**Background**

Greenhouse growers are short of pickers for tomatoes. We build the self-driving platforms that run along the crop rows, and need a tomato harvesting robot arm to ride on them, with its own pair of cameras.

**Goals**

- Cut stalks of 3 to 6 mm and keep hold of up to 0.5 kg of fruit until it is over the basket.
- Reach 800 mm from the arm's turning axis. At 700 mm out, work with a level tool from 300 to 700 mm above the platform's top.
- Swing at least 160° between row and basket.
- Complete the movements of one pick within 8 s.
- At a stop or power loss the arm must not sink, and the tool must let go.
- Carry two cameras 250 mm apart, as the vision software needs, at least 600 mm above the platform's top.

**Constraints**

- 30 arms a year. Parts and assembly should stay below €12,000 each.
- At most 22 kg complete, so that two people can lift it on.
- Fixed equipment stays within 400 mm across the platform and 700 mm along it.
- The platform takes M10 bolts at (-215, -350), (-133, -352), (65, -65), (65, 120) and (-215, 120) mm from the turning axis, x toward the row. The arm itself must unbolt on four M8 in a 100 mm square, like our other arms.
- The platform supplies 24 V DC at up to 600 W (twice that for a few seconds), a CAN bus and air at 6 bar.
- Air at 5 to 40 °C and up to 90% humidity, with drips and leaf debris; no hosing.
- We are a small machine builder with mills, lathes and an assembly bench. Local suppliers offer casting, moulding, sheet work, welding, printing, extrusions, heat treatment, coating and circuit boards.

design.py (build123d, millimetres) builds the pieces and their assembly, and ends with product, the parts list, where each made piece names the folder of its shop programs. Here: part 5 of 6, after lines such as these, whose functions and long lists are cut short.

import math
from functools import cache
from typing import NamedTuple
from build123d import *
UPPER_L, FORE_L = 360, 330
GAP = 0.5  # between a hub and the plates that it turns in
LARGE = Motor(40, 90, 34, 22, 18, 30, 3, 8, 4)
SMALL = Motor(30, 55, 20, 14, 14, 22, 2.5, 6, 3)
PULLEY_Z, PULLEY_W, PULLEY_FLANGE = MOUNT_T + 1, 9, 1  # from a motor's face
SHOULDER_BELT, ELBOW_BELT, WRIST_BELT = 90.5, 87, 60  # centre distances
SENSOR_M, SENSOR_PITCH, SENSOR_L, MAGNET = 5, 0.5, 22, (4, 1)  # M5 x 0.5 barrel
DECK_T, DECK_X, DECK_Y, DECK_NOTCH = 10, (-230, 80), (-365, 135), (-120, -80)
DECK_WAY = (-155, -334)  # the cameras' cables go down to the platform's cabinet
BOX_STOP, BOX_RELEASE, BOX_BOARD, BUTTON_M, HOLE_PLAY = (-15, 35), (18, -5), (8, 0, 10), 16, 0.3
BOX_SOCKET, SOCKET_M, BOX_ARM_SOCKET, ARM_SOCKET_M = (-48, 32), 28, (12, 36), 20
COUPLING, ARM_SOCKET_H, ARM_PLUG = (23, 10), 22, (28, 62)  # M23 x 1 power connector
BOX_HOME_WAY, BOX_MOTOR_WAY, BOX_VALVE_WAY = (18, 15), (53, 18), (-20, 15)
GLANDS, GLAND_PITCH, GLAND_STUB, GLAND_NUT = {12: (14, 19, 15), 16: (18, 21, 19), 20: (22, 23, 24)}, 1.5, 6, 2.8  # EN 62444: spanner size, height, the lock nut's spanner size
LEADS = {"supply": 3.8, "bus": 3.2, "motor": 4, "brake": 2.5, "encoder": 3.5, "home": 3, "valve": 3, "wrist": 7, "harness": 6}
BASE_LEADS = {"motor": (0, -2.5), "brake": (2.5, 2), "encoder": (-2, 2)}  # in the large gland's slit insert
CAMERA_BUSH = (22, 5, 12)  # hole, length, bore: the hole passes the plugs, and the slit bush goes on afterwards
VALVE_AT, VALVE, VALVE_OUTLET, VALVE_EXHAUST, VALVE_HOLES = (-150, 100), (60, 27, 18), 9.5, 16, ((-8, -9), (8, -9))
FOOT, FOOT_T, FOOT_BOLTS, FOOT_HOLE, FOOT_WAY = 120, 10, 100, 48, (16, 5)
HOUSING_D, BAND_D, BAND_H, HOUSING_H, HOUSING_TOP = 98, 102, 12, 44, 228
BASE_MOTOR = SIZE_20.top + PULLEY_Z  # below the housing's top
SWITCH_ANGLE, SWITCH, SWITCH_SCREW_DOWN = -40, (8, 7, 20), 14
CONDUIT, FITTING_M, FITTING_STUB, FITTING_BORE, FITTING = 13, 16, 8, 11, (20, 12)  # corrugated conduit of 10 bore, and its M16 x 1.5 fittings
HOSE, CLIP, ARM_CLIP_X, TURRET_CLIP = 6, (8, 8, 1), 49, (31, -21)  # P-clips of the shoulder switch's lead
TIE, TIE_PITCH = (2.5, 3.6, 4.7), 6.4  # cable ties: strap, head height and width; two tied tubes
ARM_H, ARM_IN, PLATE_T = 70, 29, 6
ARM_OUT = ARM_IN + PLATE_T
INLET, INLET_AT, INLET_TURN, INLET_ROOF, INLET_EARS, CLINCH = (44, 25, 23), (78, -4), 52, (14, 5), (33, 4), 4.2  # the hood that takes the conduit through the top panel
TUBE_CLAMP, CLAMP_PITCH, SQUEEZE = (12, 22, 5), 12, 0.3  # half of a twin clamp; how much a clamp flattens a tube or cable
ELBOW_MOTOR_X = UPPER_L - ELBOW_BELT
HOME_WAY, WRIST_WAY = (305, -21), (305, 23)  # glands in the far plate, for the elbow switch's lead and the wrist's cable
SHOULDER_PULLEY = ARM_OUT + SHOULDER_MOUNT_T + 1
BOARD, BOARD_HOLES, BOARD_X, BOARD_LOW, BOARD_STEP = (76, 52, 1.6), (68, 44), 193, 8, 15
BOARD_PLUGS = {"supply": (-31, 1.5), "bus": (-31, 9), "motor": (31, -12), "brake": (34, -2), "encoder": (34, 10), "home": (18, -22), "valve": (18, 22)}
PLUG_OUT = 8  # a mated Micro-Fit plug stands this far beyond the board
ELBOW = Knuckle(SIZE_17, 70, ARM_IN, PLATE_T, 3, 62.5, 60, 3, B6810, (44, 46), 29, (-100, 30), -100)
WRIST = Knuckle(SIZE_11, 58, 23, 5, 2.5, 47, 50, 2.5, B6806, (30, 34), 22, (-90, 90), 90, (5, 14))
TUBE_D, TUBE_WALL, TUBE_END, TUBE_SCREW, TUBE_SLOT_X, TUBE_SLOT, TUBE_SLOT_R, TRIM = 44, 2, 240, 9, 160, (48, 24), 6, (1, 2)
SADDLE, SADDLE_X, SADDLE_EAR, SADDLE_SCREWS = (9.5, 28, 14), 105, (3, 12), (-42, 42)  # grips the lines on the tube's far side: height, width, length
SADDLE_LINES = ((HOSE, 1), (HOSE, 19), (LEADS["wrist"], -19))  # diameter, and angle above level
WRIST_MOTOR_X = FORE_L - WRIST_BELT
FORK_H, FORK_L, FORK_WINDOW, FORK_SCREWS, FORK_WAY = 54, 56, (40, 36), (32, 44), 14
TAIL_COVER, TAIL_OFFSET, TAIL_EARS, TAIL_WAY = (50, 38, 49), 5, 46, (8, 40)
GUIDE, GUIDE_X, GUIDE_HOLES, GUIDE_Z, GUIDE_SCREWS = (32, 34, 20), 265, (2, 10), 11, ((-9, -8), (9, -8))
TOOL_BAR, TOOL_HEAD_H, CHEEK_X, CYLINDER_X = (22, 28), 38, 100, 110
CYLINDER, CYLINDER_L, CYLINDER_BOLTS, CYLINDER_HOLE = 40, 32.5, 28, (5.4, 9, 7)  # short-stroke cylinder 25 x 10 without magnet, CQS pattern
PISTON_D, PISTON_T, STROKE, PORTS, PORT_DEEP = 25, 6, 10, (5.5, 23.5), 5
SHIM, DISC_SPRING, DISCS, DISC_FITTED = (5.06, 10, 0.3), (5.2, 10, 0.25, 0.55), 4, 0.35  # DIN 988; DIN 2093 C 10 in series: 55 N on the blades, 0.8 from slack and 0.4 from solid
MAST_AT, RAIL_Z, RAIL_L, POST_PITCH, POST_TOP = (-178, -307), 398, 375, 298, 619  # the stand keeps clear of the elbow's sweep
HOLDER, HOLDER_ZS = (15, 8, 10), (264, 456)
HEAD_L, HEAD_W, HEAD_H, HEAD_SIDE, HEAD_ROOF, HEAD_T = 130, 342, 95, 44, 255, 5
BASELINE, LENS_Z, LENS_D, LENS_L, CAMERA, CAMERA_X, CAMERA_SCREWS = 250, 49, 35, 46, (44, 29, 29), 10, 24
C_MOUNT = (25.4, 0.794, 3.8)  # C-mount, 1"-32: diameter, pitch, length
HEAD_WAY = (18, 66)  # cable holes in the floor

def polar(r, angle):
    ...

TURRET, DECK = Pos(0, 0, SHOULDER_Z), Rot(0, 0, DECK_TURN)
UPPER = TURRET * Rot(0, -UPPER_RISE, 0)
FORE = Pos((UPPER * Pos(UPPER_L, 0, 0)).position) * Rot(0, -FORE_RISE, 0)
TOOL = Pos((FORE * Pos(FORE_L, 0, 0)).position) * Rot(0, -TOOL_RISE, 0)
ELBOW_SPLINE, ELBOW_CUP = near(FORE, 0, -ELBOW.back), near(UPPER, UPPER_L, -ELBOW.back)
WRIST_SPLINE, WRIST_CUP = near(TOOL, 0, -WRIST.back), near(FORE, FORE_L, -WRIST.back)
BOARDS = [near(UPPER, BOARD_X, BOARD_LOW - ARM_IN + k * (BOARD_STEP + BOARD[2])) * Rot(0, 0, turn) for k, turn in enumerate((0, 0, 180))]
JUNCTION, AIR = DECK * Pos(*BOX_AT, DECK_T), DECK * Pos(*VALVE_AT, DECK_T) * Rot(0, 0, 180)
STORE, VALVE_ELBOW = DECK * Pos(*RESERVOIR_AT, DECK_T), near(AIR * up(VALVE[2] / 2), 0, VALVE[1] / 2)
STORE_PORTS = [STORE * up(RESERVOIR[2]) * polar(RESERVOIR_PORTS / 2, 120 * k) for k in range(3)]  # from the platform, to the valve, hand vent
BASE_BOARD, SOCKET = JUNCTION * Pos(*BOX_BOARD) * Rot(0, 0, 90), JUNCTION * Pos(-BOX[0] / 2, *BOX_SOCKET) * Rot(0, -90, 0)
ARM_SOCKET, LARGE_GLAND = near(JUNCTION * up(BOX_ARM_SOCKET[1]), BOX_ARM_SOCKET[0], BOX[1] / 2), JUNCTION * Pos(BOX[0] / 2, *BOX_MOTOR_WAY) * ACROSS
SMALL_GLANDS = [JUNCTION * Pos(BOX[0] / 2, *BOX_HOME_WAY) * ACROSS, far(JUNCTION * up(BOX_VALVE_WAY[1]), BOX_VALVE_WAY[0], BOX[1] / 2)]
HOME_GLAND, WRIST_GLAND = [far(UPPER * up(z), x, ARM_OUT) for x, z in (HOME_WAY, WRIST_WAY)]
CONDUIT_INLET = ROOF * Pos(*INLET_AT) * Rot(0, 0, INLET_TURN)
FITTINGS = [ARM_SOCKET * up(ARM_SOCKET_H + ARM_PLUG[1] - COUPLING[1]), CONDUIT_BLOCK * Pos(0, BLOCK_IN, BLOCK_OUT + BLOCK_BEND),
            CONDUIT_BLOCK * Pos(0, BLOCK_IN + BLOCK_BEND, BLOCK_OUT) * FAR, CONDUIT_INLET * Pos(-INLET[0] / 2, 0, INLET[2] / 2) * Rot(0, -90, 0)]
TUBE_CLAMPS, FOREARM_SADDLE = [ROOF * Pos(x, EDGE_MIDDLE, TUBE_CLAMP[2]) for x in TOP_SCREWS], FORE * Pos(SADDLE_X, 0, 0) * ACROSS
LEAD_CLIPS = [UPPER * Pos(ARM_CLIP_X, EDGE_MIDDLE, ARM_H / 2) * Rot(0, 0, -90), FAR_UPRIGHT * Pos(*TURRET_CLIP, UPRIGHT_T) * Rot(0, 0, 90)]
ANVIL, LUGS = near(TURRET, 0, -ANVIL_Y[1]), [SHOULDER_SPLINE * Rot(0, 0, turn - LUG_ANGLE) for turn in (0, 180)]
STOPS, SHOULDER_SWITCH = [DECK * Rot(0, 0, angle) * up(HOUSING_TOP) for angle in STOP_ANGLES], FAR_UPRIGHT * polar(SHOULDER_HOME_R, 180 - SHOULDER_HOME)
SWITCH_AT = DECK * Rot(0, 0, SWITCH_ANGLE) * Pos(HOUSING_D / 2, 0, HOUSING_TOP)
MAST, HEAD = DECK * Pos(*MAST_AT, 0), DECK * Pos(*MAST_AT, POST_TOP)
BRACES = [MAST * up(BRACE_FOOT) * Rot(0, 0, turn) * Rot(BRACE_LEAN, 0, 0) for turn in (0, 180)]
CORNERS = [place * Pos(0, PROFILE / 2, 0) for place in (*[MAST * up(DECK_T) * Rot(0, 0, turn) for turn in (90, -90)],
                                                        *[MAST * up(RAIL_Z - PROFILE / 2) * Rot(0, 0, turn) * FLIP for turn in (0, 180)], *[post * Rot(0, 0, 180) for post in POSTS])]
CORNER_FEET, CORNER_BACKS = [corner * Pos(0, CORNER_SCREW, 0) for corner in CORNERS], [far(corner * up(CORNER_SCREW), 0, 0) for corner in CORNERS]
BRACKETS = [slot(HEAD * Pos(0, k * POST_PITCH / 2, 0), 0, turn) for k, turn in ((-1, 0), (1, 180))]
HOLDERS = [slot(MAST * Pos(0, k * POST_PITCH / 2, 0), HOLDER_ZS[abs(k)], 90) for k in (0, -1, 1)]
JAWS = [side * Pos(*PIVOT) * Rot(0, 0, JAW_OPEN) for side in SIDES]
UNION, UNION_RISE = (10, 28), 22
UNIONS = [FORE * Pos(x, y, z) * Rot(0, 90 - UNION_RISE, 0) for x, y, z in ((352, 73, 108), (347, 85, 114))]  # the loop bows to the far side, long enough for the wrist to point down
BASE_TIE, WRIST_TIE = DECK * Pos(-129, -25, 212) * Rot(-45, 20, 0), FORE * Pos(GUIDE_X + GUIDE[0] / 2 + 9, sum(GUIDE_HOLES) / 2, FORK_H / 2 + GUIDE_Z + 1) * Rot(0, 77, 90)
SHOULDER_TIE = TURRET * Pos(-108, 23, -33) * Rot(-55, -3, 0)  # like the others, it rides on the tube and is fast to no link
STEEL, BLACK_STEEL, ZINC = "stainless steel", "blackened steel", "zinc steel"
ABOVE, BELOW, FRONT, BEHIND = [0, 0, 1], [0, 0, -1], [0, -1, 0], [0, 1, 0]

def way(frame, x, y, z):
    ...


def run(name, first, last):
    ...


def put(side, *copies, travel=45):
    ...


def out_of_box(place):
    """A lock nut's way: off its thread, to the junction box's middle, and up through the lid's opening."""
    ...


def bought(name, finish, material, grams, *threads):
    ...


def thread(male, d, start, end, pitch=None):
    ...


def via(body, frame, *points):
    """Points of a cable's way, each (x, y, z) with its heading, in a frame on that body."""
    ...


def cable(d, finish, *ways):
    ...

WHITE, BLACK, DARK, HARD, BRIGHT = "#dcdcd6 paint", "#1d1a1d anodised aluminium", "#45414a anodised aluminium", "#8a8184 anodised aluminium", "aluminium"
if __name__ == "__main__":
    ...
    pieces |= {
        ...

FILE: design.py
        **{f"{name} cable gland": bought(f"cable gland M{m} x 1.5 {kind}, IP68", finish, material, grams, thread(True, m, (0, 0, 0), (0, 0, -GLAND_STUB), GLAND_PITCH))
           for name, m, kind, finish, material, grams in (("Small", 12, "for 2 to 5 mm", "black plastic", "PA6", 3.5), ("Wrist", 16, "for 5 to 9 mm, with screen contact", "nickel", "brass", 22),
                                                          ("Large", 20, "with a slit insert for three leads", "black plastic", "PA6", 9))},
        **{f"{name} lock nut": bought(f"lock nut M{m} x 1.5", "nickel", "brass", grams, thread(False, m, (0, 0, 0), (0, 0, GLAND_NUT), GLAND_PITCH)) for name, m, grams in (("Small", 12, 2), ("Large", 20, 4.5))},
        "Arm socket": bought("M23 power panel socket, 4 contacts of 28 A and 4 of 8 A, M20 x 1.5 mounting, IP67", "nickel", "zinc", 50,
                             thread(True, ARM_SOCKET_M, (0, 0, 0), (0, 0, -9), GLAND_PITCH), thread(True, COUPLING[0], (0, 0, ARM_SOCKET_H - COUPLING[1] - 2), (0, 0, ARM_SOCKET_H), 1)),
        "Arm plug": bought("M23 power cable plug, 4 contacts of 28 A and 4 of 8 A, with M16 conduit adapter, IP67", "nickel", "zinc", 110, thread(False, COUPLING[0], (0, 0, -COUPLING[1]), (0, 0, 0), 1),
                           thread(False, FITTING_M, *[(0, 0, ARM_PLUG[1] - COUPLING[1] - z) for z in (0, FITTING_STUB + 2)], GLAND_PITCH)),
        **{name: {**bought("cable tie 2.5 x 100", finish, "PA6", 0.2), "flexible": True} for name, finish in (("Tube tie", "white plastic"), ("Single tube tie", "white plastic"), ("Union tie", "black plastic"))},
        "Tube trim": bought("edge trim for 2 mm sheet, 135 long", "black rubber", "rubber", 0.9),
        "Brake release button": bought("guarded push button 16 mm, momentary, 1 NO, 24 V 3 A, IP65", "yellow plastic", "PA6", 9, thread(True, 16, (0, 0, 0), (0, 0, -12), 1.5)),
        "Stop button": bought("emergency stop button 16 mm, 30 mm head, twist release, 2 NC, 24 V 3 A, IP65", "red plastic", "PA6", 17, thread(True, 16, (0, 0, 0), (0, 0, -12), 1.5)),
        "Panel nut": bought("lock nut M16 x 1.5", "black plastic", "PA6", 1.5, thread(False, 16, (0, 0, 0), (0, 0, 4), 1.5)),
        "Base socket": bought("circular panel socket M28, 19 pins of 16 A, IP67", "nickel", "zinc", 45, thread(True, SOCKET_M, (0, 0, 0), (0, 0, -12), 1)),
        "Socket nut": bought("lock nut M28 x 1", "nickel", "brass", 7, thread(False, SOCKET_M, (0, 0, 0), (0, 0, 3), 1)),
        "Cable bush": bought(f"slit push-in cable bush for a {CAMERA_BUSH[0]} mm hole", "black plastic", "PA6", 1.1),
        "Lead clip": bought("P-clip cable clamp for 3 mm cable", "black plastic", "PA6", 0.3), "Inlet nut": {"bought": "CLINCH M3"},
        "Slot nut": bought("T-slot nut for 25 mm profile, slot 6.5, M6", ZINC, "steel", 4, thread(False, 6, (0, 0, 0), (0, 0, -5))),
        "Corner bracket": bought("die-cast corner bracket for 25 mm profile", BRIGHT, "aluminium", 18),
        "End cap": bought("push-in end cap for 25 mm profile", "black plastic", "PA6", 2.3), "Cable holder": bought("push-in cable holder for 25 mm profile", "white plastic", "PA6", 1),
        "Camera": bought("GigE colour camera, C-mount, PoE 3 W", DARK, "aluminium", 70, thread(False, C_MOUNT[0], (CAMERA[0] / 2, 0, 0), (CAMERA[0] / 2 - C_MOUNT[2] - 1, 0, 0), C_MOUNT[1]),
                         *[thread(False, 3, (k * CAMERA_SCREWS / 2, 0, -CAMERA[2] / 2), (k * CAMERA_SCREWS / 2, 0, 6 - CAMERA[2] / 2)) for k in (-1, 1)]),
        "Lens": bought("C-mount lens, 6 mm", BLACK, "aluminium", 60, thread(True, C_MOUNT[0], (0, 0, 0), (0, 0, -C_MOUNT[2]), C_MOUNT[1])),
        "Lens glass": bought("C-mount lens, 6 mm", "clear", "glass", 15),
    }

    bodies = {
        "base": [],
        "base motor": ["Large motor rotor-1", "Wave generator 20-1", "End washer-1", "Long end screw-1"],
        "turret": [*run("Roller bearing 20 inner ring", 1, 2), *run("Output hub 20", 1, 2), *run("Sleeve 20", 1, 2), *run("Flexspline 20", 1, 2), *run("Washer ring 20", 1, 2),
            *run("Long flexspline screw", 1, 16), "Turntable-1", *run("Turret screw", 1, 14), "Home vane-1", "Home magnet-4", *run("Pivot plate screw", 13, 14),
            *run("Upright dowel", 1, 4), "Far upright-1", "Shoulder bearing outer ring-1", "Home switch-3", "Switch nut-3", "Stop dog-1", "Stop buffer-1",
            "Near upright-1", "Output flange-1", *run("Hub sunk screw", 1, 8), *run("Hub screw", 15, 20), "Tie plate-1", "End screw-6", "Conduit block-1", *run("Thread bush", 1, 2),
            *run("Block screw", 1, 2), "Turret conduit fitting-1", "Arm conduit fitting-2", "Single tube tie-1", "Stop dowel-3", "Shoulder stop-1", *run("Stop pad", 3, 6),
            *run("Shoulder stop screw", 1, 4), "Lead clip-2", "Clip screw-2"],
        "far jaw": ["Jaw-1", "Blade-1", *run("Blade screw", 1, 2), "Finger-1", *run("Finger screw", 1, 2), "Stalk pad-1", "Jaw pin-1", "Jaw roller-1"],
        "near jaw": ["Jaw-2", "Blade-2", *run("Blade screw", 3, 4), "Finger-2", *run("Finger screw", 3, 4), "Stalk pad-2", "Jaw pin-2", "Jaw roller-2"],
        "tool": ["Tool bar-1", "Tool flange-1", *run("Motor screw", 5, 8), "Cylinder body-1", *run("Cylinder screw", 1, 4), *run("Cylinder fitting", 1, 2), "Pivot plate-1",
            "Pivot strap-1", *run("Pivot pin", 1, 2), "Pivot spacer-1", "Strap screw-1", *run("Cheek pin", 1, 6),
            "Near cheek-1", "Far cheek-1", *run("Cheek screw", 1, 4), *run("Pivot plate screw", 1, 4), "Wrist hub-1",
            "Roller bearing 11 outer ring-1", "Circular spline 11-1", *run("Small spline screw", 1, 6), "Wrist retainer-1", *run("Small sunk screw", 1, 6),
            "Home magnet-1", "Wrist bearing outer ring-1", "Shank set screw-1", *run("Tube union", 1, 2), "Union tie-1", "Jaw shim-1", *run("Disc spring", 1, 2 * DISCS), "Wrist stop pin-1"],
        "piston": ["Piston rod-1", "Rod stud-1", "Wedge-1"],
        "forearm": ["Roller bearing 11 inner ring-1", "Output hub 11-1", "Sleeve 11-1", "Flexspline 11-1", "Washer ring 11-1", *run("Small flexspline screw", 1, 6),
            "Wrist bearing inner ring-1", "Wrist ring-1", *run("Input bearing outer ring", 1, 2), "Wrist motor plate-1", "Small motor case-1", "Small motor brake-1",
            "Small motor encoder-1", *run("Small sunk screw", 7, 22), "Wrist block-1", "Far wrist plate-1", *run("Fork screw", 1, 8), *run("Cheek screw", 5, 10),
            "Near wrist plate-1", *run("Small washer", 1, 4), *run("Wrist tension screw", 1, 4), "Wrist belt-1", *run("Long standoff", 1, 2), "Wrist belt cover-1",
            *run("Button screw", 2, 11), "Home switch-1", "Switch nut-1", "Wrist motor cover-1", *run("Ear screw", 1, 2), "Wrist box-1", *run("Box screw", 1, 2),
            "Elbow hub-1", "Roller bearing 17 outer ring-1", "Circular spline 17-1", *run("Spline screw", 1, 12), "Elbow retainer-1", "Home magnet-2",
            "Elbow bearing outer ring-1", "Forearm tube-1", "Tube trim-1", "Tube tie-2", "Wrist O-ring-1", *run("Wrist hub pin", 1, 3), *run("Fork dowel", 1, 4),
            "Forearm saddle-1", *run("Saddle screw", 1, 2)],
        "wrist input": [*run("Input bearing inner ring", 1, 2), "Wrist input shaft-1", *run("Bearing spacer", 1, 2), "Wave generator 11-1", "Generator washer-1",
            "Small cover screw-1", "Small set screw-1", "Pulley-1", "End washer-2", "End screw-1"],
        "wrist motor": ["Small motor rotor-1", "Small bore pulley-1", "Small end washer-1", "Button screw-1"],
        "upper arm": ["Roller bearing 17 inner ring-1", "Output hub 17-1", "Sleeve 17-1", "Flexspline 17-1", "Washer ring 17-1", *run("Flexspline screw", 1, 6),
            "Elbow bearing inner ring-1", "Shoulder housing-1", "Roller bearing 20 outer ring-2", "Circular spline 20-2", *run("Long spline screw", 13, 24), "Input cap-1",
            "Shoulder O-ring-1", "Home magnet-3", *run("Input bearing outer ring", 3, 6), "Elbow ring-1", "Elbow motor plate-1", *run("Large motor case", 2, 3),
            *run("Large motor brake", 2, 3), *run("Large motor encoder", 2, 3), *run("Motor screw", 9, 26), "Shoulder motor mount-1", "Near plate-1",
            "Spacer bar-1", *run("Plate screw", 7, 20), "Far plate-1", "Small cable gland-1", "Wrist cable gland-1", *run("Hub screw", 1, 6), "Home switch-2", "Switch nut-2",
            *run("Cap screw", 1, 8), *run("Washer", 1, 8), *run("Elbow tension screw", 1, 4), "Elbow belt-1", *run("Long standoff", 3, 12), "Elbow belt cover-1",
            *run("Button screw", 12, 15), *run("Shoulder tension screw", 1, 4), *run("Driver board", 1, 3), *run("Short standoff", 1, 4), *run("Board nut", 1, 4),
            "Closing panel-1", "Top panel-1", *run("Inlet nut", 1, 2), "Inlet gasket-1", "Conduit inlet-1", "Thread bush-3", *run("Inlet screw", 1, 2), "Arm conduit fitting-1",
            *run("Tube clamp", 1, 6), *run("Tube clamp screw", 1, 3), "Lead clip-1", "Clip screw-1", *run("Small cover screw", 2, 10), "Shoulder bearing inner ring-1",
            "Shoulder belt-1", *run("Middle standoff", 1, 2), "Shoulder belt cover-1", *run("Motor cover", 1, 2), *run("Cover screw", 1, 4), "Elbow O-ring-1",
            *run("Elbow hub pin", 1, 3), "Elbow bulkhead-1", *run("Bulkhead dowel", 1, 4), *run("Stop pad", 1, 2), *run("Stop lug", 1, 2), *run("Lug screw", 1, 4)],
        "shoulder input": [*run("Input bearing inner ring", 3, 4), "Shoulder input shaft-1", "Bearing spacer-3", "Bearing spacer-6", "Wave generator 20-2", "End washer-3",
            "End washer-7", "End screw-2", "End screw-7", "Large pulley-1"],
        "elbow input": [*run("Input bearing inner ring", 5, 6), "Elbow input shaft-1", *run("Bearing spacer", 4, 5), "Wave generator 17-1", *run("End washer", 4, 5),
            *run("End screw", 3, 4), "Generator set screw-1", "Pulley-2"],
        "elbow motor": ["Large motor rotor-2", "Pulley-3", "End washer-6", "End screw-5"],
        "shoulder motor": ["Large motor rotor-3", "Pulley-4", "End washer-8", "End screw-8"],
    }

    base_motor_steps = [
        put(None, "Motor flange-1"), put(ABOVE, "Base O-ring-1"), put(BELOW, "Large motor case-1", "Large motor rotor-1", "Large motor brake-1", "Large motor encoder-1"),
        put(ABOVE, *run("Motor screw", 1, 4)), put(ABOVE, "Shaft seal-1"), put(ABOVE, "Wave generator 20-1"), put(ABOVE, "End washer-1"), put(ABOVE, "Long end screw-1")]
    base_joint_steps = [
        put(None, "Base housing-1"), put(ABOVE, "Roller bearing 20 outer ring-1", "Roller bearing 20 inner ring-1"), put(BELOW, "Output hub 20-1"),
        put(ABOVE, "Sleeve 20-1"), put(BELOW, "Flexspline 20-1"), put(BELOW, "Washer ring 20-1"), put(BELOW, *run("Long flexspline screw", 1, 8)),
        put(BELOW, "Circular spline 20-1"), put(BELOW, *run("Long spline screw", 1, 12)), put(ABOVE, "Seal ring-1"), put(ABOVE, *run("Long sunk screw", 1, 6)),
        put(ABOVE, "Lip seal-1"), {"group": "base motor", "steps": base_motor_steps}, put(BELOW, "@base motor", travel=60), put(BELOW, "Pedestal-1", travel=170),
        put(BELOW, *run("Pedestal screw", 1, 6)), put(BELOW, "Pedestal foot-1"), put(BELOW, *run("Plate screw", 1, 6)),
        *[put(way(stop, 1, 0, 0), *copies) for k, stop in enumerate(STOPS, 1) for copies in ([f"Stop dowel-{k}"], [f"Stop block-{k}"], run("Stop screw", 2 * k - 1, 2 * k))],
        put(way(SWITCH_AT, 1, 0, 0), "Base home switch-1"), put(way(SWITCH_AT, 1, 0, 0), "Switch screw-1")]
    far_jaw_steps = [
        put(None, "Jaw-1"), put(way(JAWS[0], 0, -1, 0), "Blade-1"), put(way(JAWS[0], 0, 0, 1), *run("Blade screw", 1, 2)), put(way(TOOL, 0, 0, -1), "Finger-1"),
        put(way(TOOL, 0, 0, -1), *run("Finger screw", 1, 2)), put(way(JAWS[0], 0, -1, 0), "Stalk pad-1"), put(way(JAWS[0], -1, 0, 0), "Jaw roller-1"),
        put(way(TOOL, 0, 0, 1), "Jaw pin-1")]
    near_jaw_steps = [
        put(None, "Jaw-2"), put(way(JAWS[1], 0, -1, 0), "Blade-2"), put(way(JAWS[1], 0, 0, 1), *run("Blade screw", 3, 4)), put(way(TOOL, 0, 0, -1), "Finger-2"),
        put(way(TOOL, 0, 0, -1), *run("Finger screw", 3, 4)), put(way(JAWS[1], 0, -1, 0), "Stalk pad-2"), put(way(JAWS[1], -1, 0, 0), "Jaw roller-2"),
        put(way(TOOL, 0, 0, 1), "Jaw pin-2")]
    pivot_plate_steps = [
        put(None, "Pivot plate-1"), put(way(TOOL, 0, 0, 1), *run("Pivot pin", 1, 2)), put(way(TOOL, 0, 0, 1), "Jaw shim-1")]
    shears_steps = [
        put(None, "Tool bar-1"), put(way(TOOL, -1, 0, 0), "Tool flange-1"), put(way(TOOL, -1, 0, 0), *run("Motor screw", 5, 8)),
        put(way(TOOL, 1, 0, 0), "Cylinder body-1", "Piston rod-1"), put(way(TOOL, 1, 0, 0), *run("Cylinder screw", 1, 4)),
        put(way(TOOL, 0, 0, 1), *run("Cylinder fitting", 1, 2)), put(way(TOOL, 1, 0, 0), "Rod stud-1"), put(way(TOOL, 1, 0, 0), "Wedge-1"),
        {"group": "far jaw", "steps": far_jaw_steps}, put(way(TOOL, 1, 0, 0), "@far jaw"), {"group": "near jaw", "steps": near_jaw_steps}, put(way(TOOL, 1, 0, 0), "@near jaw", travel=80),
        {"group": "pivot plate", "steps": pivot_plate_steps}, put(way(TOOL, 0, 0, -1), "@pivot plate"), put(way(TOOL, 0, 0, 1), "Pivot spacer-1"),
        *[put(way(TOOL, 0, 0, 1), *run("Disc spring", 2 * k + 1, 2 * k + 2)) for k in range(DISCS)], put(way(TOOL, 0, 0, 1), "Pivot strap-1"), put(way(TOOL, 0, 0, 1), "Strap screw-1"),
        put(FRONT, "Near cheek-1"), put(FRONT, *run("Cheek pin", 1, 3)), put(BEHIND, "Far cheek-1"), put(BEHIND, *run("Cheek pin", 4, 6)), put(FRONT, *run("Cheek screw", 1, 2)),
        put(FRONT, *run("Pivot plate screw", 1, 2)), put(BEHIND, *run("Cheek screw", 3, 4)), put(BEHIND, *run("Pivot plate screw", 3, 4))]
    wrist_hub_steps = [
        put(None, "Wrist hub-1"), put(BEHIND, "Roller bearing 11 outer ring-1", "Roller bearing 11 inner ring-1"), put(FRONT, "Output hub 11-1"),
        put(BEHIND, "Sleeve 11-1"), put(FRONT, "Flexspline 11-1"), put(FRONT, "Washer ring 11-1"), put(FRONT, *run("Small flexspline screw", 1, 6)),
        put(FRONT, "Circular spline 11-1"), put(FRONT, *run("Small spline screw", 1, 6)), put(BEHIND, "Wrist retainer-1"), put(BEHIND, *run("Small sunk screw", 1, 6)),
        put(BEHIND, "Home magnet-1"), put(BEHIND, "Wrist stop pin-1"), put(FRONT, "Wrist bearing outer ring-1", "Wrist bearing inner ring-1")]
    wrist_input_steps = [
        put(None, "Wrist ring-1"), put(BEHIND, "Wrist O-ring-1"), put(BEHIND, "Input bearing outer ring-1", "Input bearing inner ring-1"), put(BEHIND, "Wrist input shaft-1"),
        put(FRONT, "Bearing spacer-1"), put(FRONT, "Input bearing outer ring-2", "Input bearing inner ring-2"), put(BEHIND, "Wave generator 11-1"),
        put(BEHIND, "Generator washer-1"), put(BEHIND, "Small cover screw-1"), put(way(WRIST_CUP, 1, 0, 0), "Small set screw-1")]
    wrist_motor_steps = [
        put(None, "Wrist motor plate-1"), put(BEHIND, "Small motor case-1", "Small motor rotor-1", "Small motor brake-1", "Small motor encoder-1"),
        put(FRONT, *run("Small sunk screw", 7, 10))]
    wrist_steps = [
        put(None, "Wrist block-1"), put(BEHIND, *run("Fork dowel", 1, 2)), put(FRONT, *run("Fork dowel", 3, 4)), put(BEHIND, "Far wrist plate-1"), put(BEHIND, *run("Fork screw", 1, 4)),
        {"group": "wrist hub", "steps": wrist_hub_steps}, put(FRONT, "@wrist hub", travel=70), put(BEHIND, *run("Wrist hub pin", 1, 3)), put(BEHIND, *run("Cheek screw", 5, 10)),
        put(FRONT, "Near wrist plate-1"), {"group": "wrist input", "steps": wrist_input_steps}, put(FRONT, "@wrist input", travel=50),
        put(FRONT, *run("Fork screw", 5, 8)), put(FRONT, *run("Small sunk screw", 11, 16)),
        {"group": "wrist motor", "steps": wrist_motor_steps}, put(FRONT, "@wrist motor", travel=110), put(FRONT, *run("Small washer", 1, 4)),
        put(FRONT, *run("Wrist tension screw", 1, 4)), put(FRONT, "Bearing spacer-2"), put(FRONT, "Pulley-1"), put(FRONT, "End washer-2"), put(FRONT, "End screw-1"),
        put(FRONT, "Small bore pulley-1"), put(FRONT, "Small end washer-1"), put(FRONT, "Button screw-1"), {"put": ["Wrist belt-1"], "in_place": "wound"},
        put(FRONT, *run("Long standoff", 1, 2)), put(FRONT, "Wrist belt cover-1"), put(FRONT, *run("Button screw", 2, 3)), put(BEHIND, "Home switch-1"),
        put(BEHIND, "Switch nut-1"), put(BEHIND, "Wrist motor cover-1", travel=60), put(BEHIND, *run("Ear screw", 1, 2)), put(way(FORE, 0, 0, 1), "Wrist box-1"),
        put(way(FORE, 0, 0, 1), *run("Box screw", 1, 2))]
    forearm_steps = [
        put(None, "Elbow hub-1"), put(BEHIND, "Roller bearing 17 outer ring-1", "Roller bearing 17 inner ring-1"), put(FRONT, "Output hub 17-1"),
        put(BEHIND, "Sleeve 17-1"), put(FRONT, "Flexspline 17-1"), put(FRONT, "Washer ring 17-1"), put(FRONT, *run("Flexspline screw", 1, 6)),
        put(FRONT, "Circular spline 17-1"), put(FRONT, *run("Spline screw", 1, 12)), put(BEHIND, "Elbow retainer-1"), put(BEHIND, *run("Small sunk screw", 17, 22)),
        put(BEHIND, "Home magnet-2"), put(FRONT, "Elbow bearing outer ring-1", "Elbow bearing inner ring-1"), put(way(FORE, 1, 0, 0), "Forearm tube-1"), put(BEHIND, "Tube trim-1"),
        {"group": "wrist", "steps": wrist_steps}, put(way(FORE, 1, 0, 0), "@wrist"), put(way(FORE, 0, 0, 1), *run("Button screw", 4, 5)),
        put(way(FORE, 0, -1, 0), *run("Button screw", 6, 7)), put(way(FORE, 0, 0, -1), *run("Button screw", 8, 9)), put(way(FORE, 0, 1, 0), *run("Button screw", 10, 11))]
    shoulder_housing_steps = [
        put(None, "Shoulder housing-1"), put(FRONT, "Roller bearing 20 outer ring-2", "Roller bearing 20 inner ring-2"), put(BEHIND, "Output hub 20-2"),
        put(FRONT, "Sleeve 20-2"), put(BEHIND, "Flexspline 20-2"), put(BEHIND, "Washer ring 20-2"), put(BEHIND, *run("Long flexspline screw", 9, 16)),
        put(BEHIND, "Circular spline 20-2"), put(BEHIND, *run("Long spline screw", 13, 24)),
        *[put(way(lug, 1, 0, 0), *copies) for k, lug in enumerate(LUGS, 1) for copies in ([f"Stop lug-{k}"], run("Lug screw", 2 * k - 1, 2 * k))]]
    shoulder_input_steps = [
        put(None, "Input cap-1"), put(FRONT, "Shoulder O-ring-1"), put(BEHIND, "Home magnet-3"), put(FRONT, "Input bearing outer ring-3", "Input bearing inner ring-3"),
        put(FRONT, "Shoulder input shaft-1"), put(BEHIND, "Bearing spacer-3"), put(BEHIND, "Input bearing outer ring-4", "Input bearing inner ring-4"),
        put(FRONT, "Wave generator 20-2"), put(FRONT, "End washer-3"), put(FRONT, "End screw-2")]
    elbow_input_steps = [
        put(None, "Elbow ring-1"), put(BEHIND, "Elbow O-ring-1"), put(BEHIND, "Input bearing outer ring-5", "Input bearing inner ring-5"), put(BEHIND, "Elbow input shaft-1"),
        put(FRONT, "Bearing spacer-4"), put(FRONT, "Input bearing outer ring-6", "Input bearing inner ring-6"), put(BEHIND, "Wave generator 17-1"),
        put(BEHIND, "End washer-4"), put(BEHIND, "End screw-3"), put(way(ELBOW_CUP, 1, 0, 0), "Generator set screw-1")]
    elbow_motor_steps = [
        put(None, "Elbow motor plate-1"), put(BEHIND, "Large motor case-2", "Large motor rotor-2", "Large motor brake-2", "Large motor encoder-2"),
        put(FRONT, *run("Motor screw", 9, 12))]
    shoulder_motor_steps = [
        put(None, "Shoulder motor mount-1"), put(FRONT, "Large motor case-3", "Large motor rotor-3", "Large motor brake-3", "Large motor encoder-3"),
        put(BEHIND, *run("Motor screw", 13, 16))]
    bulkhead_steps = [
        put(None, "Elbow bulkhead-1"), put(BEHIND, *run("Bulkhead dowel", 1, 2)), put(FRONT, *run("Bulkhead dowel", 3, 4)), put(way(UPPER, 1, 0, 0), *run("Stop pad", 1, 2))]
    driver_stack_steps = [
        put(None, "Driver board-1"), put(BEHIND, *run("Short standoff", 1, 4)), put(FRONT, *run("Long standoff", 5, 8)), put(FRONT, "Driver board-2"),
        put(FRONT, *run("Long standoff", 9, 12)), put(FRONT, "Driver board-3"), put(FRONT, *run("Board nut", 1, 4))]
    top_panel_steps = [
        put(None, "Top panel-1"), put(way(UPPER, 0, 0, -1), *run("Inlet nut", 1, 2)), put(way(UPPER, 0, 0, 1), "Inlet gasket-1"), put(way(UPPER, 0, 0, 1), "Conduit inlet-1"),
        put(way(UPPER, 0, 0, 1), *run("Inlet screw", 1, 2)), put(way(FITTINGS[3], 0, 0, 1), "Thread bush-3"), put(way(FITTINGS[3], 0, 0, 1), "Arm conduit fitting-1")]
    arm_steps = [
        put(None, "Far plate-1"), put(BEHIND, "Small cable gland-1", "Wrist cable gland-1"), {"group": "forearm", "steps": forearm_steps}, put(FRONT, "@forearm", travel=120), put(BEHIND, *run("Elbow hub pin", 1, 3)),
        put(BEHIND, *run("Hub screw", 1, 6)), put(BEHIND, "Home switch-2"), put(BEHIND, "Switch nut-2"), {"group": "shoulder housing", "steps": shoulder_housing_steps},
        put(FRONT, "@shoulder housing"), {"group": "shoulder input", "steps": shoulder_input_steps}, put(BEHIND, "@shoulder input", travel=60),
        put(BEHIND, *run("Cap screw", 1, 8)), {"group": "bulkhead", "steps": bulkhead_steps}, put(FRONT, "@bulkhead", travel=80), put(FRONT, "Spacer bar-1", travel=80),
        put(BEHIND, *run("Plate screw", 17, 20)), put(FRONT, "Near plate-1"), {"group": "elbow input", "steps": elbow_input_steps}, put(FRONT, "@elbow input", travel=60),
        put(FRONT, *run("Plate screw", 7, 16)), put(FRONT, *run("Motor screw", 17, 22)), {"group": "elbow motor", "steps": elbow_motor_steps},
        put(FRONT, "@elbow motor", travel=170), put(FRONT, *run("Washer", 1, 4)), put(FRONT, *run("Elbow tension screw", 1, 4)), put(FRONT, "Bearing spacer-5"),
        put(FRONT, "Pulley-2"), put(FRONT, "End washer-5"), put(FRONT, "End screw-4"), put(FRONT, "Pulley-3"), put(FRONT, "End washer-6"), put(FRONT, "End screw-5"),
        {"put": ["Elbow belt-1"], "in_place": "wound"}, put(FRONT, *run("Long standoff", 3, 4)), put(FRONT, "Elbow belt cover-1"),
        put(FRONT, *run("Button screw", 12, 13)), {"group": "shoulder motor", "steps": shoulder_motor_steps}, put(BEHIND, "@shoulder motor", travel=170),
        put(BEHIND, *run("Washer", 5, 8)), put(BEHIND, *run("Shoulder tension screw", 1, 4)), {"group": "driver stack", "steps": driver_stack_steps},
        put(way(UPPER, 0, 0, -1), "@driver stack", travel=80), put(BEHIND, *run("Motor screw", 23, 26)), {"group": "top panel", "steps": top_panel_steps},
        put(way(UPPER, 0, 0, 1), "@top panel"), put(way(UPPER, 0, 0, 1), *run("Small cover screw", 2, 4)), put(way(UPPER, 0, 0, -1), "Closing panel-1"),
        put(way(UPPER, 0, 0, -1), *run("Small cover screw", 5, 10))]
    camera_head_steps = [
        put(None, "Camera floor-1"), put(ABOVE, *run("Cable bush", 1, 2)), put(ABOVE, *run("Camera mount", 1, 2)), put(ABOVE, "Camera-1"),
        put(way(HEAD, 1, 0, 0), "Lens-1", "Lens glass-1"), put(ABOVE, "Camera-2"), put(way(HEAD, 1, 0, 0), "Lens-2", "Lens glass-2"),
        put(BELOW, *run("Camera screw", 1, 4)), put(way(HEAD, 1, 0, 0), "Front wall-1"), put(ABOVE, "Rear wall-1"), put(BELOW, *run("Pivot plate screw", 5, 12))]
    junction_box_steps = [
        put(None, "Junction box-1"), put(ABOVE, *run("Lid insert", 1, 4)), put(ABOVE, *run("Board insert", 1, 4), travel=60),
        *[step for place, fitting, nut in ((SOCKET, "Base socket-1", "Socket nut-1"), (ARM_SOCKET, "Arm socket-1", "Large lock nut-1"), (LARGE_GLAND, "Large cable gland-1", "Large lock nut-2"),
                                           (SMALL_GLANDS[0], "Small cable gland-2", "Small lock nut-1"), (SMALL_GLANDS[1], "Small cable gland-3", "Small lock nut-2"))
          for step in (put(way(place, 0, 0, 1), fitting), {"put": [nut], "path": out_of_box(place)})]]
    junction_lid_steps = [
        put(None, "Junction lid-1"), put(ABOVE, "Stop button-1", "Brake release button-1"), put(BELOW, *run("Panel nut", 1, 2))]
    deck_steps = [
        put(None, "Deck plate-1"), put(ABOVE, "Cable bush-3"), put(ABOVE, "Camera mast-1"), put(BELOW, "Mast foot screw-1")]
    near_brace_steps = [
        put(None, "Brace-1"), put(way(BRACES[0], 0, 0, -1), "Slot nut-13"), put(way(BRACES[0], 0, 0, 1), "Slot nut-14", travel=60),
        put(way(BRACES[0], -1, 0, 0), *run("Brace strap", 1, 2)), put(way(BRACES[0], -1, 0, 0), *run("Corner screw", 9, 10))]
    far_brace_steps = [
        put(None, "Brace-2"), put(way(BRACES[1], 0, 0, -1), "Slot nut-15"), put(way(BRACES[1], 0, 0, 1), "Slot nut-16", travel=60),
        put(way(BRACES[1], -1, 0, 0), *run("Brace strap", 3, 4)), put(way(BRACES[1], -1, 0, 0), *run("Corner screw", 13, 14))]
    turntable_steps = [
        put(None, "Turntable-1"), put(ABOVE, "Stop dog-1", travel=60), put(ABOVE, "Stop dowel-3"), put(ABOVE, "Shoulder stop-1"),
        put(BELOW, *run("Shoulder stop screw", 1, 4)), put(BELOW, "Stop buffer-1"), *[put(FRONT, pad, travel=50) for pad in run("Stop pad", 3, 6)]]
    home_vane_steps = [
        put(None, "Home vane-1"), put(BELOW, "Home magnet-4")]
    far_upright_steps = [
        put(None, "Far upright-1"), put(FRONT, "Shoulder bearing outer ring-1", "Shoulder bearing inner ring-1"), put(BEHIND, "Home switch-3"),
        put(BEHIND, "Switch nut-3")]
    order = [
        {"group": "deck", "steps": deck_steps}, put(None, "@deck"), put(ABOVE, *run("Slot nut", 1, 2), travel=390), put(ABOVE, *run("Slot nut", 3, 4), travel=330),
        put(ABOVE, *run("Slot nut", 5, 6)), put(way(CORNERS[0], 0, 1, 0), "Corner bracket-1"), put(way(CORNER_FEET[0], 0, 0, 1), "Corner screw-1"),
        put(way(CORNER_BACKS[0], 0, 0, 1), "Corner screw-2"), put(way(CORNERS[1], 0, 1, 0), "Corner bracket-2"), put(way(CORNER_FEET[1], 0, 0, 1), "Corner screw-3"),
        put(way(CORNER_BACKS[1], 0, 0, 1), "Corner screw-4"), {"group": "junction box", "steps": junction_box_steps}, put(ABOVE, "@junction box", travel=70),
        put(ABOVE, "Driver board-4", travel=60), put(ABOVE, *run("Board screw", 1, 4), travel=60),
        put(ABOVE, *run("Hub screw", 7, 10)), put(ABOVE, "Valve-1"), put(ABOVE, *run("Valve screw", 1, 2)), put(way(AIR, 0, 1, 0), *run("Valve fitting", 1, 2)),
        put(way(AIR, 0, -1, 0), "Valve elbow-1"), put(ABOVE, "Reservoir O-ring-1"), put(ABOVE, "Air reservoir-1"), put(ABOVE, *run("Reservoir screw", 1, 4)),
        put(ABOVE, "Check valve-1", "Valve fitting-3", "Hand vent-1"), put(way(AIR, 0, -1, 0), *run("Silencer", 1, 2)), put(ABOVE, "Camera rail-1"),
        put(way(MAST, 0, -1, 0), "Slot nut-7", travel=190), put(way(MAST, 0, 1, 0), "Slot nut-8", travel=190), put(way(MAST, 0, -1, 0), "Slot nut-9"),
        put(way(MAST, 0, 1, 0), "Slot nut-10", travel=90), put(way(MAST, 0, -1, 0), "Slot nut-11"), put(way(MAST, 0, 1, 0), "Slot nut-12"),
        put(way(MAST, 0, -1, 0), "End cap-1"), put(way(MAST, 0, 1, 0), "End cap-2"), put(way(CORNERS[2], 0, 1, 0), "Corner bracket-3"),
        put(way(CORNER_FEET[2], 0, 0, 1), "Corner screw-5"), put(way(CORNER_BACKS[2], 0, 0, 1), "Corner screw-6"), put(way(CORNERS[3], 0, 1, 0), "Corner bracket-4"),
        put(way(CORNER_FEET[3], 0, 0, 1), "Corner screw-7"), put(way(CORNER_BACKS[3], 0, 0, 1), "Corner screw-8"), {"group": "near brace", "steps": near_brace_steps},
        put(way(BRACES[0], -1, 0, 0), "@near brace"), put(way(BRACES[0], -1, 0, 0), *run("Corner screw", 11, 12)), {"group": "far brace", "steps": far_brace_steps},
        put(way(BRACES[1], -1, 0, 0), "@far brace"), put(way(BRACES[1], -1, 0, 0), *run("Corner screw", 15, 16)), put(ABOVE, *run("Camera post", 1, 2)),
        put(ABOVE, *run("Slot nut", 17, 18), travel=220), put(way(CORNERS[4], 0, 1, 0), "Corner bracket-5"), put(way(CORNER_FEET[4], 0, 0, 1), "Corner screw-17"),
        put(way(CORNER_BACKS[4], 0, 0, 1), "Corner screw-18"), put(way(CORNERS[5], 0, 1, 0), "Corner bracket-6"), put(way(CORNER_FEET[5], 0, 0, 1), "Corner screw-19"),
        put(way(CORNER_BACKS[5], 0, 0, 1), "Corner screw-20"), put(ABOVE, *run("Slot nut", 19, 20), travel=60), put(ABOVE, *run("Slot nut", 21, 22), travel=60),
        put(way(BRACKETS[0], 0, 0, 1), "Camera bracket-1"), put(way(BRACKETS[0], 0, 0, 1), *run("Bracket screw", 1, 2)),
        put(way(BRACKETS[1], 0, 0, 1), "Camera bracket-2"), put(way(BRACKETS[1], 0, 0, 1), *run("Bracket screw", 3, 4)),
        put(way(MAST, 1, 0, 0), *run("Cable holder", 1, 3), travel=20), {"group": "camera head", "steps": camera_head_steps}, put(ABOVE, "@camera head"),
        put(ABOVE, *run("Hub screw", 11, 14), travel=110), put(ABOVE, "Camera hood-1", travel=110), put(ABOVE, *run("Small cover screw", 11, 14)),
        {"group": "base joint", "steps": base_joint_steps}, put(ABOVE, "@base joint"), put(ABOVE, *run("Deck screw", 1, 4)), {"group": "turntable", "steps": turntable_steps}, put(ABOVE, "@turntable"),
        put(ABOVE, *run("Turret screw", 1, 8)), {"group": "home vane", "steps": home_vane_steps}, put([1, 0, 0], "@home vane"),
        put([1, 0, 0], *run("Pivot plate screw", 13, 14)), put(BEHIND, *run("Upright dowel", 1, 2)), put(FRONT, *run("Upright dowel", 3, 4)),
        {"group": "far upright", "steps": far_upright_steps}, put(BEHIND, "@far upright"), put(BEHIND, *run("Turret screw", 9, 11)),
        {"group": "arm", "steps": arm_steps}, put(FRONT, "@arm", travel=160), put(FRONT, "Near upright-1", travel=120),
        put(FRONT, *run("Turret screw", 12, 14)), put(FRONT, "Output flange-1", travel=120), put(FRONT, *run("Hub sunk screw", 1, 8)),
        put(FRONT, *run("Hub screw", 15, 20)), put(FRONT, "Conduit block-1"), put(FRONT, *run("Block screw", 1, 2)),
        put(FRONT, "Thread bush-1"), put(ABOVE, "Thread bush-2", travel=20), put(FRONT, "Turret conduit fitting-1"), put(ABOVE, "Arm conduit fitting-2", travel=20),
        put(FRONT, "Tie plate-1"), put(FRONT, "End screw-6"),
        *[put(way(place, 0, 0, 1), f"{name}-{k}") for k, place in enumerate(LEAD_CLIPS, 1) for name in ("Lead clip", "Clip screw")],
        put(BEHIND, "Bearing spacer-6"), put(BEHIND, "Large pulley-1"), put(BEHIND, "End washer-7"), put(BEHIND, "End screw-7"),
        put(BEHIND, "Pulley-4"), put(BEHIND, "End washer-8"), put(BEHIND, "End screw-8"), {"put": ["Shoulder belt-1"], "in_place": "wound"},
        put(BEHIND, *run("Middle standoff", 1, 2)), put(BEHIND, "Shoulder belt cover-1"), put(BEHIND, *run("Button screw", 14, 15)),
        put(FRONT, "Motor cover-1", travel=110), put(FRONT, *run("Cover screw", 1, 2), travel=110), put(BEHIND, "Motor cover-2", travel=110),
        put(BEHIND, *run("Cover screw", 3, 4), travel=110), {"group": "shears", "steps": shears_steps}, put(way(TOOL, 1, 0, 0), "@shears"), put(FRONT, "Shank set screw-1"),
        *[put(way(UPPER, 0, 0, 1), *copies) for copies in (run("Tube clamp", 1, 3), run("Tube clamp", 4, 6), run("Tube clamp screw", 1, 3))],
        put(BEHIND, "Forearm saddle-1"), *[put(way(FOREARM_SADDLE * polar(1, angle), 1, 0, 0), f"Saddle screw-{k}") for k, angle in enumerate(SADDLE_SCREWS, 1)],
        put(ABOVE, *run("Tube union", 1, 2)), *[{"put": [tie], "in_place": "tied"} for tie in ("Union tie-1", "Tube tie-1", "Tube tie-2", "Single tube tie-1")],
        put(way(ARM_SOCKET, 0, 0, 1), "Arm plug-1", travel=20), put(way(ARM_SOCKET, 0, 0, 1), "Box conduit fitting-1", travel=20),
        put(ABOVE, "Lid gasket-1"), {"group": "junction lid", "steps": junction_lid_steps}, put(ABOVE, "@junction lid"), put(ABOVE, *run("Lid screw", 1, 4))]

    # Rails, all from the platform's cabinet through the 19 pins of the base socket:
    #   motor rail 24 V from the battery, 25 A lasting and 50 A for seconds, with a braking clamp, through the safety relay's contactor. Two branches, each with two 16 A pins a pole:
    #     the base driver's (10 A slow fuse) and the arm's (20 A slow, 2 x 2.5 mm2, 15.5 A lasting). Each driver has two 8.5 A plug contacts a pole and a 10 A fuse on its board
    #   safety rail 24 V, 1.5 A, 3 A fuse, through a contact of the safety relay of its own; no motor can feed it: brakes, valve and the bridges' gate drivers, by a 0.75 A fuse on each driver
    #   logic rail 24 V, 1.5 A, 3 A fuse: each driver's 5 V and 3.3 V regulators, the line-driver encoders (A, B and index, screened pairs) and the home switches; CAN rides beside it
    #   release line, from the logic rail through the guarded button: it lifts all four brakes while held, without drive power or firmware; the arm then weighs 30 N at the tool
    #   air 6 bar from the platform's compressor through the check valve and the reservoir to the valve's inlet; the cameras are fed over their network cables
    # The stop button's two contacts open the safety relay's loops: both switched rails drop, the spring brakes close, and the valve's spring opens the shears.
    # Drivers 1, 2, 3 (upper arm, fed through both conduits): elbow 7 A (tripped at 14), wrist 1.5 A (3), shoulder 7 A (14).
    # Driver 4 (junction box): base motor 7 A (14) and the valve's coil. Each driver has its motor's brake, encoder and home switch.
    # The arm's harness is one spare part, crimped and tested on the bench: M23 plug, both conduits with their block and inlet, and the three drivers' plugs, which pass the top panel's opening.
    #   Its eight cores (2 x 2.5 mm2; logic and its return, safety, release, CAN pair) fill 28% of the conduits' bore. The bus is looped from plug to plug, and ends in 120 ohms in the cabinet and on driver 3, whose link JP1 is bridged.
    # Shoulder, elbow and wrist home at one end of their ranges (back, folded, raised), where the switch stays on up to the stop, so the way to search is always known.
    # The corrugated conduits are drawn smooth, each air tube as one length through its union, and the leads without the 100 mm that let the drivers out
    RUBBER, BLUE = "black rubber", "#2fb4e0 plastic"
    ARM, FOREARM, BASE = [lambda *points, on=on: via(*on, *points) for on in (("upper arm", UPPER), ("forearm", FORE), ("base", DECK))]

    def lead(driver, name, *ways, d=None):
        """From a plug of a driver board to what it feeds; it bends only behind the plug."""
        (x, y), (body, board) = BOARD_PLUGS[name], ("upper arm", BOARDS[driver]) if driver < 3 else ("base", BASE_BOARD)
        heading = (math.copysign(1, x), 0) if abs(x) > 25 else (0, math.copysign(1, y))
        stations = (x, heading[0] * (BOARD[0] / 2 + PLUG_OUT)) if name in ("supply", "bus", "motor") else (x,)
        return cable(d or LEADS[name], RUBBER, via(body, board, *[(n, y, BOARD[2] + 3, *heading, 0) for n in stations]), *ways)

    def into_tail(x, axis, tail, z):
        """Along a motor at x, and round into the middle of its tail, which lies at y = tail."""
        out, r = math.copysign(1, tail), abs(axis - x) / 2
        return (x, tail, z, 0, out, 0), ((x + axis) / 2, tail + out * r, z, axis - x, 0, 0), (axis, tail, z, 0, -out, 0)

    def to_wrist(z):
        """From the wrist cable's end through the block and the far plate's notch."""
        return FOREARM((*WRIST_END, 1, 0, z / 20), (WRIST_LEADS - 10, 0, z, 1, 0, 0), (WRIST_LEADS, 10, z, 0, 1, 0))

    def through(body, gland, m, x=0, y=0):
        return via(body, gland, *[(x, y, z, 0, 0, 1) for z in (3, GLANDS[m][1] + 1)])

    def under_saddle(line):
        d, angle = SADDLE_LINES[line]
        return via("forearm", FOREARM_SADDLE * polar((TUBE_D + d - SQUEEZE) / 2, angle), *[(0, 0, n * SADDLE[2] / 2, 0, 0, 1) for n in (-1, 1)])

    def conduit_end(body, k, out):
        return via(body, FITTINGS[k], *[(0, 0, z, 0, 0, out) for z in (3, FITTING[1] + 1)[::out]])

    def to_base(name, lane):
        """Out through the box's large gland, under the foot and up into the base motor's tail."""
        return (through("base", LARGE_GLAND, 20, *BASE_LEADS[name])
                + BASE(*[(x, lane, DECK_T + FOOT_WAY[1] / 2, 1, 0, 0) for x in (-FOOT / 2 - 2, -17)], (0, lane, HOUSING_TOP - BASE_MOTOR - MOTOR_L, 0, 0, 1)))

    def air_tube(k):
        """From the valve to the first clamp it stands in one free coil, with slack for the base and the shoulder at their stops."""
        y, z, side = 6.5 * k, 7 * k, (k - 0.5) * 2
        return cable(HOSE, BLUE,
                     via("base", AIR, (-side * VALVE_OUTLET, VALVE[1] / 2 + 6, VALVE[2] / 2, 0, 1, 0), (-side * VALVE_OUTLET, VALVE[1] / 2 + 22, VALVE[2] / 2, 0, 1, 0)),
                     BASE((-154 + 14 * k, 22, 70, 0.1, -0.6, 1), (-148 + 9 * k, -42, 160, 0.1, -0.1, 1)), via("base", BASE_TIE, *[(side * TIE_PITCH / 2, 0, n, 0, 0, 1) for n in (-2, 2)]),
                     via("turret", SHOULDER_TIE, *[(0, 0, n, 0, 0, 1) for n in (-2, 2)]) + ARM((-24, 80, 84, 1, -0.1, -0.5)) if k
                     else via("turret", TURRET, (-118, 18, -21, 0, 0.8, 0.65)) + ARM((-14, 60, 88, 1, -0.05, -0.5)),
                     *[via("upper arm", clamp, *[(n * TUBE_CLAMP[0] / 2, side * CLAMP_PITCH / 2, 0, 1, 0, 0) for n in (-1, 1)]) for clamp in TUBE_CLAMPS],
                     FOREARM((20, 50 + y / 2, 25 + z, 1, 0, 0)), under_saddle(k),
                     FOREARM((160, 27.5, 2 + z, 1, 0, 0.1), (207, 26, 15 + z, 1, -0.2, 0.7), *[(GUIDE_X + n * GUIDE[0] / 2, GUIDE_HOLES[1 - k], FORK_H / 2 + GUIDE_Z, 1, 0, 0) for n in (-1, 1)]),
                     via("forearm", WRIST_TIE, (-side * TIE_PITCH / 2, 0, 0, 0, 0, 1)), via("tool", UNIONS[1 - k], *[(0, 0, n, 0, 0, 1) for n in (-5.5, -1.5, UNION[1])]),
                     via("tool", TOOL, *[(CYLINDER_X + PORTS[1 - k], 0, CYLINDER / 2 + n, 0, 0, -1) for n in (12, 3)]))

    def camera_cable(k):
        x, y = HEAD_WAY[0], k * HEAD_WAY[1]
        return cable(5, RUBBER,
                     via("base", HEAD, (CAMERA_X - CAMERA[0] / 2, k * BASELINE / 2, LENS_Z, -1, 0, 0), (-42, k * (BASELINE / 2 - 32), LENS_Z, 0, -k, 0), (-14, y, LENS_Z - 4, 1, 0, -0.2),
                         (x, y, HEAD_T + 8, 0, 0, -1), (x, y, -6, 0, 0, -1)),
                     via("base", HOLDERS[1 + (k > 0)], *[(0, n, HOLDER[2] / 2, 0, -1, 0) for n in (30, -HOLDER[1])]), via("base", MAST, (x + 2, k * 85, RAIL_Z - 25, 0, -k, -0.5)),
                     via("base", HOLDERS[0], *[(3 * k, n, HOLDER[2] / 2, 0, -1, 0) for n in (30, -HOLDER[1])]),
                     BASE(*[(DECK_WAY[0], DECK_WAY[1] + 3 * k, z, 0, 0, -1) for z in (70, 3)]))

    HARNESS_END, WRIST_START, WRIST_END, WRIST_LEADS = (124, 0, 30), (259, -6, 28), (212, 0, 0), WRIST_MOTOR_X - 19
    MOTOR_L = LARGE.case + LARGE.brake + LARGE.encoder
    SHOULDER_TAIL, ELBOW_TAIL, WRIST_TAIL = SHOULDER_PULLEY - PULLEY_Z - MOTOR_L, MOTOR_L - ARM_OUT, SMALL.case + SMALL.brake + SMALL.encoder - WRIST.outside
    IN_CLIP = [(n * CLIP[1] / 2, -CLIP[0], LEADS["home"] / 2 + CLIP[2], -1, 0, 0) for n in (1, -1)]
    BOW = BASE((-142, -332, 70, 0.2, -1, 0.65), (-135, -380, 175, 0.05, 0.1, 1), (-126, -308, 269, 0.15, 1, 0.55), (-101, -185, 274, 0.2, 1, -0.3))  # 600 long, so that the base turns to either stop
    FIXED_CONDUIT = conduit_end("base", 0, 1) + BOW + conduit_end("turret", 1, -1)
    MOVING_CONDUIT = conduit_end("turret", 2, 1) + ARM((12, -64, 26, 0.65, 0.25, 0.8)) + conduit_end("upper arm", 3, -1)
    cables = [
        air_tube(0), air_tube(1), camera_cable(-1), camera_cable(1),
        # Reservoir to valve
        cable(HOSE, BLUE, via("base", VALVE_ELBOW, *[(0, y, 8, 0, 1, 0) for y in (8, 24, 93)]), BASE((-117, 115, 146, 1, -0.2, 0)),
              via("base", STORE_PORTS[1], *[(0, 0, z, 0, 0, -1) for z in (22, 6)])),
        # Socket to the buttons, the base driver and the conduits
        cable(4, RUBBER, via("base", SOCKET, (0, 8, -12, 0, 0, -1)), via("base", JUNCTION, (-18, -16, 36, 0.2, 1, 0.1), (BOX_STOP[0], BOX_STOP[1] - 7.5, 40, 0, 1, 0))),
        cable(3, RUBBER, via("base", SOCKET, (6, 7, -12, 0, 0, -1)), via("base", JUNCTION, (BOX_RELEASE[0], BOX_RELEASE[1] - 7.5, 43, 0, 1, 0))),
        lead(3, "supply", via("base", JUNCTION, (-7, -59, 17, -1, 0, 0.3)), via("base", SOCKET, (-6, -7, -12, 0, 0, 1))),
        lead(3, "bus", via("base", JUNCTION, (-12, -56, 19, -1, 0.1, 0.4)), via("base", SOCKET, (-6, -2, -12, 0, 0, 1))),
        cable(LEADS["harness"], RUBBER, via("base", SOCKET, (3, 1, -12, 0, 0, -1)), via("base", JUNCTION, (-9, -45, 36, 1, 0, 0)), via("base", ARM_SOCKET, (0, 0, -9, 0, 0, 1))),
        cable(CONDUIT, RUBBER, FIXED_CONDUIT), cable(CONDUIT, RUBBER, MOVING_CONDUIT),
        cable(LEADS["harness"], RUBBER, via("base", ARM_SOCKET, (0, 0, ARM_SOCKET_H + 2 * COUPLING[1], 0, 0, 1)), FIXED_CONDUIT,
              via("turret", FITTINGS[1], (0, 0, 0, 0, 0, -1)), via("turret", FITTINGS[2], (0, 0, 0, 0, 0, 1)), MOVING_CONDUIT,
              via("upper arm", CONDUIT_INLET, (-16, 0, INLET[2] / 2, 1, 0, 0), (5.5, -0.5, -1, 1, -0.1, -0.9)), ARM((102, 6.5, 27, 1, 0, 0), (*HARNESS_END, 1, -0.3, 0))),
        lead(0, "supply", ARM((134.5, 14.5, 14, -0.1, -0.35, 1), (*HARNESS_END, -0.8, -1, 0.4))), lead(0, "bus", ARM((135.5, 13, 19, -0.3, -0.6, 1), (*HARNESS_END, -0.7, -1, 0.4))),
        lead(1, "supply", ARM((135, -1, 14, 0, -0.1, 1), (*HARNESS_END, -1, -0.1, 0.6))), lead(1, "bus", ARM((135, -2, 19, -0.3, -0.1, 1), (*HARNESS_END, -1, 0, 0.7))),
        lead(2, "supply", ARM((251, -16.8, 10.5, 0, 0, 1), (251, -16.8, 18, 0, 0, 1), (238.5, -16.8, 30.5, -1, 0, 0), (165, -13, 30.5, -1, 0.1, 0), (*HARNESS_END, -1, 0.3, 0.1))),
        lead(2, "bus", ARM((249, -19, 1, 0, -0.2, 1), (249, -20.5, 20, 0, 0, 1), (238.5, -20.5, 30.5, -1, 0, 0), (165, -16.5, 30.5, -1, 0.1, 0), (*HARNESS_END, -1, 0.4, 0.1))),
        # Base motor and valve
        lead(3, "motor", via("base", JUNCTION, (32.5, 58.5, 14.6, 1, 0, 0)), to_base("motor", -4)),
        lead(3, "brake", via("base", JUNCTION, (24, 57, 19, 1, 0.2, 0)), to_base("brake", 4.5)), lead(3, "encoder", via("base", JUNCTION, (18, 53, 20, 1, 0, 0)), to_base("encoder", 0.5)),
        lead(3, "home", through("base", SMALL_GLANDS[0], 12), BASE((-30, -52, 34, 1, 0, 0.1), (20, -42, 70, 0.5, 0.25, 1), (41, -36, 150, 0.05, -0.05, 1)), via("base", SWITCH_AT, (SWITCH[1] - 2, 0, -SWITCH[2], 0, 0, 1))),
        lead(3, "valve", via("base", JUNCTION, (-28, 33, BOX_VALVE_WAY[1], 0, 1, 0)), through("base", SMALL_GLANDS[1], 12), via("base", AIR, (VALVE[0] / 2 + 28, 11, VALVE[2] / 2, 0, -1, 0))),
        # Shoulder motor
        lead(2, "motor", ARM((128, -17, 3.8, -1, -0.05, -0.3), (115, -31, 2.8, 0, -1, 0), *into_tail(115.5, SHOULDER_BELT, SHOULDER_TAIL, 3.5))),
        lead(2, "brake", ARM((128, -16.8, -0.5, -1, 0, 0), (116, -29, -0.5, 0, -1, 0), *into_tail(115.5, SHOULDER_BELT, SHOULDER_TAIL, 0))),
        lead(2, "encoder", ARM((130, -16.8, -3.8, -1, 0, 0.1), (116, -30, -3.5, 0, -1, 0), *into_tail(115.5, SHOULDER_BELT, SHOULDER_TAIL, -3))),
        lead(2, "home", ARM((164, -18, 32, -1, -0.15, 0), (70, -21, 31, -1, 0, 0)), via("upper arm", LEAD_CLIPS[0], *IN_CLIP), ARM((30, 74, 44, -0.6, 0.5, 0.4)),
             via("turret", TURRET, (-42, 62, 10, 0.05, -0.5, -1)), via("turret", LEAD_CLIPS[1], *IN_CLIP),
             via("turret", TURRET, (-39, 64, -36.5, 0, 1, 0), (-28, 76, -33, 1, 0, 0.35)), via("turret", SHOULDER_SWITCH, (0, 0, SENSOR_L, 0, 0, -1))),
        # Elbow motor
        lead(0, "motor", ARM((251, 28.4, -12, 0, 1, 0), *into_tail(249, ELBOW_MOTOR_X + 1, ELBOW_TAIL, -6))),
        lead(0, "brake", ARM((238, 16.4, -2, 1, 0, 0), (249, 28, -2, 0, 1, 0), *into_tail(249, ELBOW_MOTOR_X, ELBOW_TAIL, 0))),
        lead(0, "encoder", ARM((238, 16.4, 10, 1, 0, 0), (250, 28, 10, 0, 1, 0), *into_tail(249, ELBOW_MOTOR_X, ELBOW_TAIL, 5))),
        lead(0, "home", ARM((221, 16.4, -31.5, 1, 0, 0), (290, 14, -26, 1, 0, 0.2), (HOME_WAY[0], ARM_IN, HOME_WAY[1], 0, 1, 0)), through("upper arm", HOME_GLAND, 12),
             ARM((318, 71, -10.5, 1, 0, 0.8), (UPPER_L - ELBOW.home_r, ARM_IN + GAP + SENSOR_L, 0, 0, -1, 0))),
        # Wrist motor: one drag-chain servo cable crosses the elbow; its four groups of cores, the signals in a screen of their own, part only inside the links
        lead(1, "motor", ARM((248.5, -1, -2.5, 0, -0.1, 1), (249, -4, 15, 0.1, -0.1, 1), (*WRIST_START, 1, 0, 0.5)), d=3), lead(1, "brake", ARM((245, -3, 13, 0.4, -0.1, 1), (*WRIST_START, 1, 0, 0.5))),
        lead(1, "encoder", ARM((*WRIST_START, 1, 0, 0.5))), lead(1, "home", ARM((221, -0.2, -31.5, 1, 0, 0), (248, -8, -8, 0, -0.1, 1), (249, -8, 15, 0.2, 0, 1), (*WRIST_START, 1, 0, 0.5))),
        cable(LEADS["wrist"], RUBBER, ARM((*WRIST_START, 1, 0, 0.2), (281, -3, 28, 1, 0.2, -0.15), (WRIST_WAY[0], ARM_IN - 3, WRIST_WAY[1], 0, 1, 0)), through("upper arm", WRIST_GLAND, 16),
              ARM((329, 81, 20, 1, 0, -0.25)), FOREARM((45, 46, -6, 1, -0.7, 0)), under_saddle(2), FOREARM((132, 26, -7, 1, 0, 0.1), (165, 13, -4, 1, -0.6, 0.1), (*WRIST_END, 1, 0, 0))),
        *[cable(d, RUBBER, to_wrist(z), FOREARM(*into_tail(WRIST_LEADS, WRIST_MOTOR_X, WRIST_TAIL, z))) for d, z in ((3, -4.3), (3, -1.3), (2.5, 1.5))],
        cable(LEADS["home"], RUBBER, to_wrist(4.2), FOREARM((WRIST_LEADS, 57, 4.2, 0, 1, 0), *[(x, WRIST.outside + TAIL_WAY[1], z, 1, 0, 0) for x, z in ((263, 4.2), (295, 0))],
                                                            *[(FORE_L - WRIST.home_r, WRIST.inside + GAP + SENSOR_L + n, 0, 0, -1, 0) for n in (10, 0)])),
    ]

    TOOL_UP = way(TOOL, 0, 0, 1)
    product = {
        "name": "Tomato harvesting robot arm",
        "yearly": 30,
